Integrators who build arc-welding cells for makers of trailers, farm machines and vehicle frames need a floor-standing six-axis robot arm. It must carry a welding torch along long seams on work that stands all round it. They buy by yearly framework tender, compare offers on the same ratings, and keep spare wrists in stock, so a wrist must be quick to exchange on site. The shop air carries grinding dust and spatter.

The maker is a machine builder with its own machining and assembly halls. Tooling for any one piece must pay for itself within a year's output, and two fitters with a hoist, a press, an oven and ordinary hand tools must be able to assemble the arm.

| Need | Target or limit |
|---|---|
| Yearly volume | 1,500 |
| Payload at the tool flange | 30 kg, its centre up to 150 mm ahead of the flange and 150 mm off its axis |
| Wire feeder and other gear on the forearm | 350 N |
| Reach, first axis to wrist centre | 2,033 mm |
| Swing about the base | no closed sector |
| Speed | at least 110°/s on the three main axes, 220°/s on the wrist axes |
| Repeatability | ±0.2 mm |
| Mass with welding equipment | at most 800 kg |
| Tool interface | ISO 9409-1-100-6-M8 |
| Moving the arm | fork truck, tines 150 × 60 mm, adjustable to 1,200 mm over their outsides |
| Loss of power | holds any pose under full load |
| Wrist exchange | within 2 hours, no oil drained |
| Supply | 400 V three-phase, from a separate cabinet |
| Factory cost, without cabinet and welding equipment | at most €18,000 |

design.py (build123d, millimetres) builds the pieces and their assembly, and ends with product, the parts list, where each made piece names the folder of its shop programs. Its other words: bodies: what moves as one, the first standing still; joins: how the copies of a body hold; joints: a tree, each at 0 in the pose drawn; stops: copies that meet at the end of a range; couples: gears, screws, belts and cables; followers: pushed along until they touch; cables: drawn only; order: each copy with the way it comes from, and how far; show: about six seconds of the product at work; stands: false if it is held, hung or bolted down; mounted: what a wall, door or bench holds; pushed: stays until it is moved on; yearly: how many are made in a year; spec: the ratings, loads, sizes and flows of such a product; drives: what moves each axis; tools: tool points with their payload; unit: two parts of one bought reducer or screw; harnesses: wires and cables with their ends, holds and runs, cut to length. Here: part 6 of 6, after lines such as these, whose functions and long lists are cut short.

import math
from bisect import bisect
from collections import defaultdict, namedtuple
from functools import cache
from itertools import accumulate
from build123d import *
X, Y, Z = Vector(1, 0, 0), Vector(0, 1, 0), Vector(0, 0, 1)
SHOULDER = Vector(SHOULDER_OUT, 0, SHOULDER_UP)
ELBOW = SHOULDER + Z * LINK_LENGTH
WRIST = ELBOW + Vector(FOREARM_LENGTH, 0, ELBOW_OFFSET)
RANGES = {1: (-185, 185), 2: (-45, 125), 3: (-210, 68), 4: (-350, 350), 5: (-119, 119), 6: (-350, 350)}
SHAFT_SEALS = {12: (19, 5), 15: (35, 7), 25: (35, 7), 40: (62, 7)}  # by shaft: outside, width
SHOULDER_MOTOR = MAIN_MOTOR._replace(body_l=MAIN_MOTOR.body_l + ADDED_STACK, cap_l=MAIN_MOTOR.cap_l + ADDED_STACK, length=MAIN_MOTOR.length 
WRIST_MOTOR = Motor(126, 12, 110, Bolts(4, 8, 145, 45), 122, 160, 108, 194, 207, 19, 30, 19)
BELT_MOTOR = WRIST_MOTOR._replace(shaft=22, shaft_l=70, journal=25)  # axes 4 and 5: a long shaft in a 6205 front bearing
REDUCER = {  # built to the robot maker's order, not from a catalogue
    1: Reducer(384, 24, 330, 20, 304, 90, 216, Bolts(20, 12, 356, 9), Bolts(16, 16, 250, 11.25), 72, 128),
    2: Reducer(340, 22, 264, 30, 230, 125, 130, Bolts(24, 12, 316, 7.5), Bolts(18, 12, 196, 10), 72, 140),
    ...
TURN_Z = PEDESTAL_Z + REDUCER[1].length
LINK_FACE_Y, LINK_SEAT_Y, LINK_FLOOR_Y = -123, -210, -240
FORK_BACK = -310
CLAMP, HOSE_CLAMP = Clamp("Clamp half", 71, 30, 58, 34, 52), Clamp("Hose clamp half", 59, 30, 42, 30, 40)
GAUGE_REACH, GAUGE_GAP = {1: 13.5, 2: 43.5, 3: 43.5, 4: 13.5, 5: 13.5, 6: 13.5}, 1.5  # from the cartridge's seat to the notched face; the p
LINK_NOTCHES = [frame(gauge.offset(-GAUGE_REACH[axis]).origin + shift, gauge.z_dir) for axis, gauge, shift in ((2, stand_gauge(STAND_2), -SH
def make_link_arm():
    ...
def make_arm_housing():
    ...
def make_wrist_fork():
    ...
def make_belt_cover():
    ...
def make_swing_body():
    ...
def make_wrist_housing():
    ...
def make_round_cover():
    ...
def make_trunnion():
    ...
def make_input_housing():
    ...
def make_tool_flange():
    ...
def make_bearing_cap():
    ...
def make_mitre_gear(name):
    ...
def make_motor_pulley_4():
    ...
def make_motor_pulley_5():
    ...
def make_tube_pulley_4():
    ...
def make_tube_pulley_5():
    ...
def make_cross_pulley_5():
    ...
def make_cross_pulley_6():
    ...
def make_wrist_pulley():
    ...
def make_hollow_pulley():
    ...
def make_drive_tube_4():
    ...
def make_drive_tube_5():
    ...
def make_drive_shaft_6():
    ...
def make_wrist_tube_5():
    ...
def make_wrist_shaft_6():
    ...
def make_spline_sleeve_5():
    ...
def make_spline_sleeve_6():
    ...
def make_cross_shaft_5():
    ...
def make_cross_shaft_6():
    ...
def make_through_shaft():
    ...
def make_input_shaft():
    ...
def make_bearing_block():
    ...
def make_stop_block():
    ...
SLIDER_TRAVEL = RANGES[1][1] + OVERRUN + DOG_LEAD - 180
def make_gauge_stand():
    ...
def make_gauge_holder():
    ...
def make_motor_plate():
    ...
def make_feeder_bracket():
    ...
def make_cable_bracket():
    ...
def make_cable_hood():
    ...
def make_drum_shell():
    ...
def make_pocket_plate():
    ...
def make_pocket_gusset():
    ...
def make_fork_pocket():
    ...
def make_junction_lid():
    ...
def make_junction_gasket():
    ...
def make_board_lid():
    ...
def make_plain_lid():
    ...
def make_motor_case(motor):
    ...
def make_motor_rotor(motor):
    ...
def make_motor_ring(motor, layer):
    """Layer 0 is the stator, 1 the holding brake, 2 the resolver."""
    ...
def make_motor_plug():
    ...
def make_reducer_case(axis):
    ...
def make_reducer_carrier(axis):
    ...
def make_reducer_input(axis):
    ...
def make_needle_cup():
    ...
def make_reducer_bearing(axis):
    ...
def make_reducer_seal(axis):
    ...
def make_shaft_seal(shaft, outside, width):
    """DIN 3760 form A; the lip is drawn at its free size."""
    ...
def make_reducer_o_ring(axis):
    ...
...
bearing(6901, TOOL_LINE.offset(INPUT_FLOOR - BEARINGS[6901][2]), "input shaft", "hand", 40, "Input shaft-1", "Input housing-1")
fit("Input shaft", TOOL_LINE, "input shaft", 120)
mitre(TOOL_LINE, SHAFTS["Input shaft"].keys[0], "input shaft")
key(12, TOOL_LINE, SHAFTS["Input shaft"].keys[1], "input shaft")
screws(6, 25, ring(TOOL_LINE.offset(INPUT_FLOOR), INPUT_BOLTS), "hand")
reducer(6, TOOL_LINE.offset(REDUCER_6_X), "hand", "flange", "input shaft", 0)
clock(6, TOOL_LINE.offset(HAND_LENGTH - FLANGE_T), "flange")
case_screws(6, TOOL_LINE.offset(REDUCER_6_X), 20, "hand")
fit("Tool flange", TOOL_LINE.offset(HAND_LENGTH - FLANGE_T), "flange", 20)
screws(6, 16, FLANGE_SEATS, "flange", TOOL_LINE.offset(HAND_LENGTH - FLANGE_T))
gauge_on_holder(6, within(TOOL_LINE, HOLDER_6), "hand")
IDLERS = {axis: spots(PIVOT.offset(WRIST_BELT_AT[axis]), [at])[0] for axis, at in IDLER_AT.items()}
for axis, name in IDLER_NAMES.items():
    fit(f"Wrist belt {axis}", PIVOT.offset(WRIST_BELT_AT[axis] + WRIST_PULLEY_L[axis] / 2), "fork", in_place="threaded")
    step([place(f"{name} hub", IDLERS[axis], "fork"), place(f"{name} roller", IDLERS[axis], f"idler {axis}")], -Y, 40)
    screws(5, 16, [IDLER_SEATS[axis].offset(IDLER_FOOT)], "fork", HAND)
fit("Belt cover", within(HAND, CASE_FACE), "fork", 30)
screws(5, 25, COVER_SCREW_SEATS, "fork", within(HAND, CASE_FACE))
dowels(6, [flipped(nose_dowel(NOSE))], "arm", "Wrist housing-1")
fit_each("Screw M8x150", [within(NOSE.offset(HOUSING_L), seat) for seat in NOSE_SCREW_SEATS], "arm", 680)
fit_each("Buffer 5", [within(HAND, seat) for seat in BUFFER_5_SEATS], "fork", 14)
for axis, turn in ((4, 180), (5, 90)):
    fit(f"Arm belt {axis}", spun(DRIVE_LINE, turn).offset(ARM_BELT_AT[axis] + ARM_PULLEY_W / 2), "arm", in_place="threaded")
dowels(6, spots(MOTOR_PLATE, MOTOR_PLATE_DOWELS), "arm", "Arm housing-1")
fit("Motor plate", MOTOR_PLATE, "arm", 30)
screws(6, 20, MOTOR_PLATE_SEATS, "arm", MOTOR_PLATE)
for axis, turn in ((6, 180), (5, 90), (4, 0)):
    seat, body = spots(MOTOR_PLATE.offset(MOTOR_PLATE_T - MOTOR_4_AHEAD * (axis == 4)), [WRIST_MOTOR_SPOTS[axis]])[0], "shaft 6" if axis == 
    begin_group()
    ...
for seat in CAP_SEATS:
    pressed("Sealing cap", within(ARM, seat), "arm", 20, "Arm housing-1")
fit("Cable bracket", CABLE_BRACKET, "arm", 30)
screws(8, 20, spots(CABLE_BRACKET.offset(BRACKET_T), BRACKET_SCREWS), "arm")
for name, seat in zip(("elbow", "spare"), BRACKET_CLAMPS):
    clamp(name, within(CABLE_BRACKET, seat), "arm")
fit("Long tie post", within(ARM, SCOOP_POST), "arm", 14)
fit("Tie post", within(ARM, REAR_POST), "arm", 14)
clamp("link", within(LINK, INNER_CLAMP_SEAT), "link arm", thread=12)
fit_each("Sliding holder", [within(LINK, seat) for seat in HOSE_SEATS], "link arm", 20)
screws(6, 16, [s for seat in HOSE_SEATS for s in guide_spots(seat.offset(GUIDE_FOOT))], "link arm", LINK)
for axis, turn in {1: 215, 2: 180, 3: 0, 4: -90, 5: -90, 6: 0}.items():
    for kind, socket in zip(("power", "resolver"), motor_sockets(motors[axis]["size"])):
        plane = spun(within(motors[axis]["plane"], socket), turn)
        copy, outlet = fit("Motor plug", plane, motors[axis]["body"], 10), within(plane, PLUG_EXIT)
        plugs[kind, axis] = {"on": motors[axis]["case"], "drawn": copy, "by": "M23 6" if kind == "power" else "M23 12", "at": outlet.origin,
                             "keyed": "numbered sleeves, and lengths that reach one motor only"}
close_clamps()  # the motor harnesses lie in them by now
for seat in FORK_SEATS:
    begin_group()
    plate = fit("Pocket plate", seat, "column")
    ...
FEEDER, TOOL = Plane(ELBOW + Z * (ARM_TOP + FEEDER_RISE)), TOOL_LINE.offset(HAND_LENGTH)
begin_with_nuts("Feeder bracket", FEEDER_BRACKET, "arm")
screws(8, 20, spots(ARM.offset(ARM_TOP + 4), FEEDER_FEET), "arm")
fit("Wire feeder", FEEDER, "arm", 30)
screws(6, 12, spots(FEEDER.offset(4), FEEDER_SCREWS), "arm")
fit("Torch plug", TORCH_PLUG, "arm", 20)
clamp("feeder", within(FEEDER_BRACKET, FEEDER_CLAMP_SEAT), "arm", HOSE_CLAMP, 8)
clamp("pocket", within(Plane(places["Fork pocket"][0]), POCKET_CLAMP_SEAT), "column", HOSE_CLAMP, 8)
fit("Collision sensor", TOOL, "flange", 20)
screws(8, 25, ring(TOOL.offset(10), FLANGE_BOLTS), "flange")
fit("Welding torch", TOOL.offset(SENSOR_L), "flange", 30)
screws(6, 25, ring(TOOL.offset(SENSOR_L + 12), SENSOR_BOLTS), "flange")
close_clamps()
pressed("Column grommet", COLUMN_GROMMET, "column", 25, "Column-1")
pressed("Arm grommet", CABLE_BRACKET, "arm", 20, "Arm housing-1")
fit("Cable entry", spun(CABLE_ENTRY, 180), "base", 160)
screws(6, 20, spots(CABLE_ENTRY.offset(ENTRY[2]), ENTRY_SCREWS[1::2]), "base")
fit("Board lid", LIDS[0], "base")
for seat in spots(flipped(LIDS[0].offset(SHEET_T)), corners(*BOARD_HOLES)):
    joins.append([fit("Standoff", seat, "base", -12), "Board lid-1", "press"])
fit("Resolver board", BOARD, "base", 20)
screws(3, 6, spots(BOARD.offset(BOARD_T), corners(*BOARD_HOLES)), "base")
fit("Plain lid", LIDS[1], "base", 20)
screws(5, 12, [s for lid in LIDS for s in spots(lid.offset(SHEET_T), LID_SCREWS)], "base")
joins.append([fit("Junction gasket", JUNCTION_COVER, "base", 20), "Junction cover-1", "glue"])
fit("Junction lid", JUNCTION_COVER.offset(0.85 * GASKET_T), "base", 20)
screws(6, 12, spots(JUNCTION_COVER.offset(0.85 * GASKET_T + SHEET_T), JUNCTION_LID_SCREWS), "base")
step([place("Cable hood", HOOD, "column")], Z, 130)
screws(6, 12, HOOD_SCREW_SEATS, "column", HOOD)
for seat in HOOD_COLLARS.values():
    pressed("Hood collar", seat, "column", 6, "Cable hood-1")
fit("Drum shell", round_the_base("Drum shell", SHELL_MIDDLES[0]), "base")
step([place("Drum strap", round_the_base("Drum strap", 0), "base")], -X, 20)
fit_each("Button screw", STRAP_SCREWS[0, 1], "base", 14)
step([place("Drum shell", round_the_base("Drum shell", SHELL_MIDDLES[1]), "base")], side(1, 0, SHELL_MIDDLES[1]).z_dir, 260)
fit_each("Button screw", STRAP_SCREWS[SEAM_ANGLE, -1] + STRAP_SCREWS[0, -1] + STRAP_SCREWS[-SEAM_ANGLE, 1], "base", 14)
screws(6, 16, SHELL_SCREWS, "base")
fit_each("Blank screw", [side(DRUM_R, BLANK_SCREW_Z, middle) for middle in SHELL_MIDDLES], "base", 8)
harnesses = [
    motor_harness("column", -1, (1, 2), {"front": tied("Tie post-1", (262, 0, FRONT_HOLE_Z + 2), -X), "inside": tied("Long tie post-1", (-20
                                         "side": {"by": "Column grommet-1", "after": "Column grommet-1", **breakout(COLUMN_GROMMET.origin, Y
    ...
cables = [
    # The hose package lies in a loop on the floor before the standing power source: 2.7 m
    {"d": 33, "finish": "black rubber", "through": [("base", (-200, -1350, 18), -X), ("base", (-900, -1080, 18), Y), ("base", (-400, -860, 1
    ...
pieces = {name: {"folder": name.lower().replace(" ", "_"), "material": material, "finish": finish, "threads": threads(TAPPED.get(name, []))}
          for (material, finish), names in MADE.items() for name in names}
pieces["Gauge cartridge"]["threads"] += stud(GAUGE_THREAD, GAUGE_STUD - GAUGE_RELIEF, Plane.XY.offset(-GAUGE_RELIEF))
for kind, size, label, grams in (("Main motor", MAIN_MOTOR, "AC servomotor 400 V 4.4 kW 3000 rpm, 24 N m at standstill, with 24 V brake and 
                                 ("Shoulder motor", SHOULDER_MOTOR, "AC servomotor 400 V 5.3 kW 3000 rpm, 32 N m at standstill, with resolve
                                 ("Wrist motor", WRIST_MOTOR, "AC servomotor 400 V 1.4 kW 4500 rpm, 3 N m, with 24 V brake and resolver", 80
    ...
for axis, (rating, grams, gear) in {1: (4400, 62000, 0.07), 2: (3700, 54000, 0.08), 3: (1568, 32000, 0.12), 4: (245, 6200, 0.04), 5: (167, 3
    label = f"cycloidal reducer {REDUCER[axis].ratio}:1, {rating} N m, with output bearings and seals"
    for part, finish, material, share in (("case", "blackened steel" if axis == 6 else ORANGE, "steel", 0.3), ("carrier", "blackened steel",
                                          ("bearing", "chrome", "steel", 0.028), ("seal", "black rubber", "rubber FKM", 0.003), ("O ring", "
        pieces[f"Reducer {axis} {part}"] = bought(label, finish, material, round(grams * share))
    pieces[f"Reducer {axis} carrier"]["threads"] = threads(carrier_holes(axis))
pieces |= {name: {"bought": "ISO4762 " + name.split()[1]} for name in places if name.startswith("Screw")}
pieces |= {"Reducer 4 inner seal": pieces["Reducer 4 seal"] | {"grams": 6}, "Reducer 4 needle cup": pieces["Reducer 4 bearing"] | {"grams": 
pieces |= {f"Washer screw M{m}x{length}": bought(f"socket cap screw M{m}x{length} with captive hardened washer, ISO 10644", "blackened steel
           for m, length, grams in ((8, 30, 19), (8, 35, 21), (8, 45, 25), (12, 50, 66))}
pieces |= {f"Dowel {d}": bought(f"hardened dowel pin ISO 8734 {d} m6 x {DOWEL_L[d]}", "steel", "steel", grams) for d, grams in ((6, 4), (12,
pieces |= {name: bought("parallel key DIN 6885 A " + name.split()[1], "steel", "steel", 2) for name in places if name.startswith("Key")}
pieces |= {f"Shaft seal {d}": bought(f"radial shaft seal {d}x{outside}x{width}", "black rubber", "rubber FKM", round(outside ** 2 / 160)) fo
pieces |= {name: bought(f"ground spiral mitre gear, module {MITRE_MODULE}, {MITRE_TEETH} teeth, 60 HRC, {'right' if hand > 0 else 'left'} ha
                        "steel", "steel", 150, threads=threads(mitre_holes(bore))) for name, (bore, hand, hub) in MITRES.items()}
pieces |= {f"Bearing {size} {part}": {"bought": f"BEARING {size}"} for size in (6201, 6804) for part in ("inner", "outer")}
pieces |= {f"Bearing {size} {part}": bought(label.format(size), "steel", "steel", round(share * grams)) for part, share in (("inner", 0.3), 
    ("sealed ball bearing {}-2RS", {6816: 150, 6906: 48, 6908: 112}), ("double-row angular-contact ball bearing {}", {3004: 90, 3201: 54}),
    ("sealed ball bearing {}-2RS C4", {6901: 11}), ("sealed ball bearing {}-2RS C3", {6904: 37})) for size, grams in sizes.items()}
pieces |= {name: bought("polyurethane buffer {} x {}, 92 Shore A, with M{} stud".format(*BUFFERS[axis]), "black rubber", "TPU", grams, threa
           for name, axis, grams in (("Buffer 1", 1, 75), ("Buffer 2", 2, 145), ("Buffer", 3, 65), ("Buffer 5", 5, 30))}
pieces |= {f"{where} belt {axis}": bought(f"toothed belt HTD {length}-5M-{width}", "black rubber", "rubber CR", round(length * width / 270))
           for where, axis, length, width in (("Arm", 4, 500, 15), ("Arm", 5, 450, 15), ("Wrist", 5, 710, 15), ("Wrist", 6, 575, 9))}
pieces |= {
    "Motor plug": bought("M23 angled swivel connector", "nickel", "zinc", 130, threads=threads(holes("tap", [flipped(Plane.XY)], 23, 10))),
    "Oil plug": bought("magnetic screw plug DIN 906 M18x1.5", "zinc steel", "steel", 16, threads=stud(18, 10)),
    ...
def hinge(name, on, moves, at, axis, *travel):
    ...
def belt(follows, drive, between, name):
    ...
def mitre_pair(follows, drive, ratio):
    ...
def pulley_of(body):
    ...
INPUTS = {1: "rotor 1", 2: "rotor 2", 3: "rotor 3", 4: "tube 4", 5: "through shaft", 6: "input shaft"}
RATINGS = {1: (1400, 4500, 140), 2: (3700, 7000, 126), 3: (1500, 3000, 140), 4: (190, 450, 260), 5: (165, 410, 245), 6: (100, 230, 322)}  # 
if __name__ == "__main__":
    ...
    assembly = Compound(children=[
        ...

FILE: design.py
        *[at * make_screw(12, 35) for at in places["Screw M12x35"]],  # Screw M12x35
        *[at * make_reducer_case(2) for at in places["Reducer 2 case"]],  # Reducer 2 case
        *[at * make_reducer_carrier(2) for at in places["Reducer 2 carrier"]],  # Reducer 2 carrier
        *[at * make_reducer_input(2) for at in places["Reducer 2 input"]],  # Reducer 2 input
        *[at * make_reducer_bearing(2) for at in places["Reducer 2 bearing"]],  # Reducer 2 bearing
        *[at * make_reducer_seal(2) for at in places["Reducer 2 seal"]],  # Reducer 2 seal
        *[at * make_reducer_o_ring(2) for at in places["Reducer 2 O ring"]],  # Reducer 2 O ring
        *[at * make_screw(12, 40) for at in places["Screw M12x40"]],  # Screw M12x40
        *[at * make_buffer(2) for at in places["Buffer 2"]],  # Buffer 2
        *[at * make_gauge_stand() for at in places["Gauge stand"]],  # Gauge stand
        *[at * make_screw(5, 55) for at in places["Screw M5x55"]],  # Screw M5x55
        *[at * make_gauge_pin(GAUGE_REACH[2]) for at in places["Long gauge pin"]],  # Long gauge pin
        *[at * make_link_arm() for at in places["Link arm"]],  # Link arm
        *[at * make_washer_screw(12, 50) for at in places["Washer screw M12x50"]],  # Washer screw M12x50
        *[at * make_buffer(3) for at in places["Buffer"]],  # Buffer
        *[at * make_motor_case(SHOULDER_MOTOR) for at in places["Shoulder motor case"]],  # Shoulder motor case
        *[at * make_motor_ring(SHOULDER_MOTOR, 0) for at in places["Shoulder motor stator"]],  # Shoulder motor stator
        *[at * make_motor_ring(SHOULDER_MOTOR, 1) for at in places["Shoulder motor brake"]],  # Shoulder motor brake
        *[at * make_motor_ring(SHOULDER_MOTOR, 2) for at in places["Shoulder motor resolver"]],  # Shoulder motor resolver
        *[at * make_motor_rotor(SHOULDER_MOTOR) for at in places["Shoulder motor rotor"]],  # Shoulder motor rotor
        *[at * make_screw(12, 80) for at in places["Screw M12x80"]],  # Screw M12x80
        *[at * make_arm_housing() for at in places["Arm housing"]],  # Arm housing
        *[at * make_reducer_case(3) for at in places["Reducer 3 case"]],  # Reducer 3 case
        *[at * make_reducer_carrier(3) for at in places["Reducer 3 carrier"]],  # Reducer 3 carrier
        *[at * make_reducer_input(3) for at in places["Reducer 3 input"]],  # Reducer 3 input
        *[at * make_reducer_bearing(3) for at in places["Reducer 3 bearing"]],  # Reducer 3 bearing
        *[at * make_reducer_seal(3) for at in places["Reducer 3 seal"]],  # Reducer 3 seal
        *[at * make_reducer_o_ring(3) for at in places["Reducer 3 O ring"]],  # Reducer 3 O ring
        *[at * make_stop_block() for at in places["Stop block"]],  # Stop block
        *[at * make_screw(10, 30) for at in places["Screw M10x30"]],  # Screw M10x30
        *[at * make_bearing_ring(6908, True) for at in places["Bearing 6908 inner"]],  # Bearing 6908 inner
        *[at * make_bearing_ring(6908, False) for at in places["Bearing 6908 outer"]],  # Bearing 6908 outer
        *[at * make_drive_tube_4() for at in places["Drive tube 4"]],  # Drive tube 4
        *[at * make_key(20) for at in places["Key 5x3x16"]],  # Key 5x3x16
        *[at * make_tube_pulley_4() for at in places["Tube pulley 4"]],  # Tube pulley 4
        *[at * make_wrist_housing() for at in places["Wrist housing"]],  # Wrist housing
        *[at * make_shaft_seal(40, *SHAFT_SEALS[40]) for at in places["Shaft seal 40"]],  # Shaft seal 40
        *[at * make_reducer_case(4) for at in places["Reducer 4 case"]],  # Reducer 4 case
        *[at * make_reducer_carrier(4) for at in places["Reducer 4 carrier"]],  # Reducer 4 carrier
        *[at * make_reducer_input(4) for at in places["Reducer 4 input"]],  # Reducer 4 input
        *[at * make_reducer_bearing(4) for at in places["Reducer 4 bearing"]],  # Reducer 4 bearing
        *[at * make_reducer_seal(4) for at in places["Reducer 4 seal"]],  # Reducer 4 seal
        *[at * make_reducer_o_ring(4) for at in places["Reducer 4 O ring"]],  # Reducer 4 O ring
        *[at * make_shaft_seal(20, 30, 7) for at in places["Reducer 4 inner seal"]],  # Reducer 4 inner seal
        *[at * make_needle_cup() for at in places["Reducer 4 needle cup"]],  # Reducer 4 needle cup
        *[at * make_screw(6, 25) for at in places["Screw M6x25"]],  # Screw M6x25
        *[at * make_dowel(6) for at in places["Dowel 6"]],  # Dowel 6
        *[at * make_wrist_fork() for at in places["Wrist fork"]],  # Wrist fork
        *[at * make_bearing_ring(6906, True) for at in places["Bearing 6906 inner"]],  # Bearing 6906 inner
        *[at * make_bearing_ring(6906, False) for at in places["Bearing 6906 outer"]],  # Bearing 6906 outer
        *[at * make_shim_ring() for at in places["Shim ring"]],  # Shim ring

        *[at * make_gear_shim(12) for at in places["Gear shim 12"]],  # Gear shim 12
        *[at * make_gear_shim(20) for at in places["Gear shim 20"]],  # Gear shim 20
        *[at * make_gear_shim(30) for at in places["Gear shim 30"]],  # Gear shim 30
        *[at * make_bearing_ring(6804, True) for at in places["Bearing 6804 inner"]],  # Bearing 6804 inner
        *[at * make_bearing_ring(6804, False) for at in places["Bearing 6804 outer"]],  # Bearing 6804 outer
        *[at * make_mitre_gear("Hub gear 20") for at in places["Hub gear 20"]],  # Hub gear 20
        *[at * make_shaft_seal(12, *SHAFT_SEALS[12]) for at in places["Shaft seal 12"]],  # Shaft seal 12
        *[at * make_mitre_gear("Hub gear 12") for at in places["Hub gear 12"]],  # Hub gear 12
        *[at * make_drive_tube_5() for at in places["Drive tube 5"]],  # Drive tube 5
        *[at * make_steady_bush() for at in places["Steady bush"]],  # Steady bush
        *[at * make_drive_shaft_6() for at in places["Drive shaft 6"]],  # Drive shaft 6
        *[at * make_spline_sleeve_5() for at in places["Spline sleeve 5"]],  # Spline sleeve 5
        *[at * make_spline_sleeve_6() for at in places["Spline sleeve 6"]],  # Spline sleeve 6
        *[at * make_wrist_tube_5() for at in places["Wrist tube 5"]],  # Wrist tube 5
        *[at * make_wrist_shaft_6() for at in places["Wrist shaft 6"]],  # Wrist shaft 6
        *[at * make_key(12) for at in places["Key 4x4x14"]],  # Key 4x4x14
        *[at * make_bearing_cap() for at in places["Bearing cap"]],  # Bearing cap
        *[at * make_washer_screw(8, 35) for at in places["Washer screw M8x35"]],  # Washer screw M8x35
        *[at * make_buffer(5) for at in places["Buffer 5"]],  # Buffer 5
        *[at * make_gauge_holder() for at in places["Gauge holder"]],  # Gauge holder
        *[at * make_screw(4, 20) for at in places["Screw M4x20"]],  # Screw M4x20
        *[at * make_bearing_ring(6904, True) for at in places["Bearing 6904 inner"]],  # Bearing 6904 inner
        *[at * make_bearing_ring(6904, False) for at in places["Bearing 6904 outer"]],  # Bearing 6904 outer
        *[at * make_tube_pulley_5() for at in places["Tube pulley 5"]],  # Tube pulley 5
        *[at * make_bearing_block() for at in places["Bearing block"]],  # Bearing block
        *[at * make_bearing_ring(3201, True) for at in places["Bearing 3201 inner"]],  # Bearing 3201 inner
        *[at * make_bearing_ring(3201, False) for at in places["Bearing 3201 outer"]],  # Bearing 3201 outer
        *[at * make_cross_shaft_6() for at in places["Cross shaft 6"]],  # Cross shaft 6
        *[at * make_shaft_seal(15, *SHAFT_SEALS[15]) for at in places["Shaft seal 15"]],  # Shaft seal 15
        *[at * make_mitre_gear("Mitre gear 12") for at in places["Mitre gear 12"]],  # Mitre gear 12
        *[at * make_cross_pulley_6() for at in places["Cross pulley 6"]],  # Cross pulley 6
        *[at * make_end_screw() for at in places["End screw"]],  # End screw
        *[at * make_bearing_ring(6201, True) for at in places["Bearing 6201 inner"]],  # Bearing 6201 inner
        *[at * make_bearing_ring(6201, False) for at in places["Bearing 6201 outer"]],  # Bearing 6201 outer
        *[at * make_cross_shaft_5() for at in places["Cross shaft 5"]],  # Cross shaft 5
        *[at * make_cross_pulley_5() for at in places["Cross pulley 5"]],  # Cross pulley 5
        *[at * make_screw(5, 30) for at in places["Screw M5x30"]],  # Screw M5x30
        *[at * make_swing_body() for at in places["Swing body"]],  # Swing body
        *[at * make_reducer_case(5) for at in places["Reducer 5 case"]],  # Reducer 5 case
        *[at * make_reducer_carrier(5) for at in places["Reducer 5 carrier"]],  # Reducer 5 carrier
        *[at * make_reducer_input(5) for at in places["Reducer 5 input"]],  # Reducer 5 input
        *[at * make_reducer_bearing(5) for at in places["Reducer 5 bearing"]],  # Reducer 5 bearing
        *[at * make_reducer_seal(5) for at in places["Reducer 5 seal"]],  # Reducer 5 seal
        *[at * make_reducer_o_ring(5) for at in places["Reducer 5 O ring"]],  # Reducer 5 O ring
        *[at * make_screw(8, 55) for at in places["Screw M8x55"]],  # Screw M8x55
        *[at * make_bearing_ring(6816, True) for at in places["Bearing 6816 inner"]],  # Bearing 6816 inner
        *[at * make_bearing_ring(6816, False) for at in places["Bearing 6816 outer"]],  # Bearing 6816 outer
        *[at * make_trunnion() for at in places["Trunnion"]],  # Trunnion
        *[at * make_bearing_ring(3004, True) for at in places["Bearing 3004 inner"]],  # Bearing 3004 inner
        *[at * make_bearing_ring(3004, False) for at in places["Bearing 3004 outer"]],  # Bearing 3004 outer
        *[at * make_circlip() for at in places["Circlip"]],  # Circlip
        *[at * make_shaft_seal(25, *SHAFT_SEALS[25]) for at in places["Shaft seal 25"]],  # Shaft seal 25
        *[at * make_hollow_pulley() for at in places["Hollow pulley"]],  # Hollow pulley
        *[at * make_mitre_gear("Mitre gear 20") for at in places["Mitre gear 20"]],  # Mitre gear 20
        *[at * make_bearing_ring(6901, True) for at in places["Bearing 6901 inner"]],  # Bearing 6901 inner
        *[at * make_bearing_ring(6901, False) for at in places["Bearing 6901 outer"]],  # Bearing 6901 outer
        *[at * make_screw(5, 20) for at in places["Screw M5x20"]],  # Screw M5x20
        *[at * make_through_shaft() for at in places["Through shaft"]],  # Through shaft
        *[at * make_wrist_pulley() for at in places["Wrist pulley"]],  # Wrist pulley
        *[at * make_round_cover() for at in places["Round cover"]],  # Round cover
        *[at * make_screw(5, 35) for at in places["Screw M5x35"]],  # Screw M5x35
        *[at * make_input_housing() for at in places["Input housing"]],  # Input housing
        *[at * make_input_shaft() for at in places["Input shaft"]],  # Input shaft
        *[at * make_reducer_case(6) for at in places["Reducer 6 case"]],  # Reducer 6 case
        *[at * make_reducer_carrier(6) for at in places["Reducer 6 carrier"]],  # Reducer 6 carrier
        *[at * make_reducer_input(6) for at in places["Reducer 6 input"]],  # Reducer 6 input
        *[at * make_reducer_bearing(6) for at in places["Reducer 6 bearing"]],  # Reducer 6 bearing
        *[at * make_reducer_seal(6) for at in places["Reducer 6 seal"]],  # Reducer 6 seal
        *[at * make_reducer_o_ring(6) for at in places["Reducer 6 O ring"]],  # Reducer 6 O ring
        *[at * make_tool_flange() for at in places["Tool flange"]],  # Tool flange
        *[at * make_wrist_belt(6) for at in places["Wrist belt 6"]],  # Wrist belt 6
        *[at * make_idler_hub(6) for at in places["Idler hub"]],  # Idler hub
        *[at * make_idler_roller(6) for at in places["Idler roller"]],  # Idler roller
        *[at * make_screw(5, 16) for at in places["Screw M5x16"]],  # Screw M5x16
        *[at * make_wrist_belt(5) for at in places["Wrist belt 5"]],  # Wrist belt 5
        *[at * make_idler_hub(5) for at in places["Wide idler hub"]],  # Wide idler hub
        *[at * make_idler_roller(5) for at in places["Wide idler roller"]],  # Wide idler roller
        *[at * make_belt_cover() for at in places["Belt cover"]],  # Belt cover
        *[at * make_screw(5, 25) for at in places["Screw M5x25"]],  # Screw M5x25
        *[at * make_screw(8, 150) for at in places["Screw M8x150"]],  # Screw M8x150
        *[at * make_arm_belt(4) for at in places["Arm belt 4"]],  # Arm belt 4
        *[at * make_arm_belt(5) for at in places["Arm belt 5"]],  # Arm belt 5
        *[at * make_motor_plate() for at in places["Motor plate"]],  # Motor plate
        *[at * make_motor_case(WRIST_MOTOR) for at in places["Wrist motor case"]],  # Wrist motor case
        *[at * make_motor_ring(WRIST_MOTOR, 0) for at in places["Wrist motor stator"]],  # Wrist motor stator
        *[at * make_motor_ring(WRIST_MOTOR, 1) for at in places["Wrist motor brake"]],  # Wrist motor brake
        *[at * make_motor_ring(WRIST_MOTOR, 2) for at in places["Wrist motor resolver"]],  # Wrist motor resolver
        *[at * make_motor_rotor(WRIST_MOTOR) for at in places["Wrist motor rotor"]],  # Wrist motor rotor
        *[at * make_motor_case(BELT_MOTOR) for at in places["Belt motor case"]],  # Belt motor case
        *[at * make_motor_ring(BELT_MOTOR, 0) for at in places["Belt motor stator"]],  # Belt motor stator
        *[at * make_motor_ring(BELT_MOTOR, 1) for at in places["Belt motor brake"]],  # Belt motor brake
        *[at * make_motor_ring(BELT_MOTOR, 2) for at in places["Belt motor resolver"]],  # Belt motor resolver
        *[at * make_motor_rotor(BELT_MOTOR) for at in places["Belt motor rotor"]],  # Belt motor rotor
        *[at * make_coupling() for at in places["Coupling"]],  # Coupling
        *[at * make_washer_screw(8, 45) for at in places["Washer screw M8x45"]],  # Washer screw M8x45
        *[at * make_motor_pulley_5() for at in places["Motor pulley 5"]],  # Motor pulley 5
        *[at * make_motor_pulley_4() for at in places["Motor pulley 4"]],  # Motor pulley 4
        *[at * make_washer_screw(8, 30) for at in places["Washer screw M8x30"]],  # Washer screw M8x30
        *[at * make_sealing_cap() for at in places["Sealing cap"]],  # Sealing cap
        *[at * make_cable_bracket() for at in places["Cable bracket"]],  # Cable bracket
        *[at * make_sliding_holder() for at in places["Sliding holder"]],  # Sliding holder
        *[at * make_motor_plug() for at in places["Motor plug"]],  # Motor plug
        *[at * make_pocket_plate() for at in places["Pocket plate"]],  # Pocket plate
        *[at * make_pocket_gusset() for at in places["Pocket gusset"]],  # Pocket gusset
        *[at * make_fork_pocket() for at in places["Fork pocket"]],  # Fork pocket
        *[at * make_screw(16, 30) for at in places["Screw M16x30"]],  # Screw M16x30
        *[at * make_feeder_bracket() for at in places["Feeder bracket"]],  # Feeder bracket
        *[at * make_wire_feeder() for at in places["Wire feeder"]],  # Wire feeder
        *[at * make_torch_plug() for at in places["Torch plug"]],  # Torch plug
        *[at * make_clamp_half(HOSE_CLAMP) for at in places["Hose clamp half"]],  # Hose clamp half
        *[at * make_collision_sensor() for at in places["Collision sensor"]],  # Collision sensor
        *[at * make_screw(8, 25) for at in places["Screw M8x25"]],  # Screw M8x25
        *[at * make_welding_torch() for at in places["Welding torch"]],  # Welding torch
        *[at * make_screw(6, 70) for at in places["Screw M6x70"]],  # Screw M6x70
        *[at * make_screw(6, 65) for at in places["Screw M6x65"]],  # Screw M6x65
        *[at * make_screw(6, 50) for at in places["Screw M6x50"]],  # Screw M6x50
        *[at * make_column_grommet() for at in places["Column grommet"]],  # Column grommet
        *[at * make_arm_grommet() for at in places["Arm grommet"]],  # Arm grommet
        *[at * make_board_lid() for at in places["Board lid"]],  # Board lid
        *[at * make_standoff() for at in places["Standoff"]],  # Standoff
        *[at * make_resolver_board() for at in places["Resolver board"]],  # Resolver board

        *[at * make_screw(3, 6) for at in places["Screw M3x6"]],  # Screw M3x6
        *[at * make_plain_lid() for at in places["Plain lid"]],  # Plain lid
        *[at * make_screw(5, 12) for at in places["Screw M5x12"]],  # Screw M5x12
        *[at * make_junction_gasket() for at in places["Junction gasket"]],  # Junction gasket
        *[at * make_junction_lid() for at in places["Junction lid"]],  # Junction lid
        *[at * make_cable_hood() for at in places["Cable hood"]],  # Cable hood
        *[at * make_hood_collar() for at in places["Hood collar"]],  # Hood collar
        *[at * make_drum_shell() for at in places["Drum shell"]],  # Drum shell
    ])

product = {
    "name": "Six-axis industrial robot, 30 kg, with arc welding equipment",
    "yearly": 1500,
    "pieces": pieces,
    "bodies": dict(bodies),
    "joins": joins,
    # As drawn, the controller reads -90 on axis 2 and +90 on axis 3. Axes 1, 2, 3 and 5 meet their buffers just beyond these ranges
    "joints": [
        hinge("A1", "base", "column", Z * TURN_Z, Z, *RANGES[1]),
        hinge("A2", "column", "link arm", SHOULDER + Y * LINK_SEAT_Y, Y, *RANGES[2]),
        hinge("A3", "link arm", "arm", ELBOW + Y * LINK_SEAT_Y, Y, *RANGES[3]),
        hinge("A4", "arm", "fork", WRIST + X * FORK_BACK, X, *RANGES[4]),
        hinge("A5", "fork", "hand", WRIST, Y, *RANGES[5]),
        hinge("A6", "hand", "flange", TOOL.origin, X, *RANGES[6]),
        hinge("trailing stop", "base", "trailing stop", TRACK.origin, Z, -SLIDER_TRAVEL, SLIDER_TRAVEL),
        *[hinge(f"rotor {axis}", motors[axis]["body"], f"rotor {axis}", motors[axis]["plane"].origin, motors[axis]["plane"].z_dir) for axis in range(1, 6)],
        *[hinge(body, on, body, at, axis) for body, on, at, axis in (
            ("tube 4", "arm", DRIVE_LINE.origin, X), ("tube 5", "fork", APEX[5], X), ("shaft 6", "fork", APEX[6], X), ("cross 5", "fork", APEX[5], -Y), ("cross 6", "fork", APEX[6], -Y),
            ("through shaft", "fork", WRIST, -Y), ("hollow pulley", "hand", WRIST, -Y), ("input shaft", "hand", WRIST, X))],
        *[hinge(f"idler {axis}", "fork", f"idler {axis}", plane.origin, -Y) for axis, plane in IDLERS.items()],
    ],
    "stops": [{"joint": "trailing stop", "at": way * SLIDER_TRAVEL, "between": ["Stop slider-1", "Stop track-1"]} for way in (1, -1)],
    "followers": [{"joint": "trailing stop", "between": ["Stop slider-1", "Buffer 1-1", "Buffer 1-2"], "pushed": True}],
    "couples": [
        *[{"follows": body, "drive": f"A{axis}", "ratio": REDUCER[axis].ratio * (-1 if axis in (1, 2, 5) else 1), "between": [f"Reducer {axis} input-1", f"Reducer {axis} carrier-1"], "unit": True}
          for axis, body in INPUTS.items()],
        *[belt(follows, drive, [pulley_of(follows), pulley_of(drive)], name) for follows, drive, name in (("rotor 4", "tube 4", "Arm belt 4"), ("cross 5", "through shaft", "Wrist belt 5"))],
        mitre_pair("tube 5", "cross 5", 1),
        belt("rotor 5", "tube 5", [pulley_of("rotor 5"), pulley_of("tube 5")], "Arm belt 5"),
        mitre_pair("hollow pulley", "input shaft", -1),
        belt("cross 6", "hollow pulley", [pulley_of("cross 6"), pulley_of("hollow pulley")], "Wrist belt 6"),
        mitre_pair("shaft 6", "cross 6", -1),
        *[belt(f"idler {axis}", f"cross {axis}", [*bodies[f"idler {axis}"], pulley_of(f"cross {axis}")], f"Wrist belt {axis}") | {"crossed": True} for axis in IDLERS],
    ],
    # Motor 6 turns a little with axis 5 as well as with axis 4; the controller makes up for both
    "drives": [{"joint": f"A{axis}", "by": [motors[axis]["stator"], motors[axis]["rotor"]], "rated": rated, "peak": peak, "speed": speed, "brake": True, **({"with": "A4"} if axis > 4 else {})}
               for axis, (rated, peak, speed) in RATINGS.items()],
    "tools": [{"on": "Tool flange-1", "at": TOOL.origin, "payload_kg": 30}],
    "harnesses": harnesses,
    "cables": cables,
    "order": order,
    "show": [
        {"move": {"A1": -35, "A2": 30, "A3": 5, "A4": 25, "A5": 20, "A6": -30}, "seconds": 1.4},
        {"move": {"A1": -25, "A2": 45, "A3": -5, "A4": 20, "A5": 10, "A6": -35}, "seconds": 0.7},
        {"move": {"A1": 25, "A2": 45, "A3": -5, "A4": -20, "A5": 10, "A6": 35}, "seconds": 2, "steady": True},
        {"move": {"A1": 50, "A2": -42, "A3": 25, "A4": -60, "A5": 55, "A6": 70}, "seconds": 1.4},
        {"move": {"A1": 0, "A2": 0, "A3": 0, "A4": 0, "A5": 0, "A6": 0}, "seconds": 1},
    ],
    "stands": False,
    "mounted": ["Base frame-1"],
    "spec": {"grams": 700000, "volts": 400, "mates": [["Tool flange-1", "PCD 100"]],
             "loads": [{"on": "Tool flange-1", "newtons": 300, "way": [0, 0, -1]}, {"on": "Feeder bracket-1", "newtons": 350, "way": [0, 0, -1]}]},
}
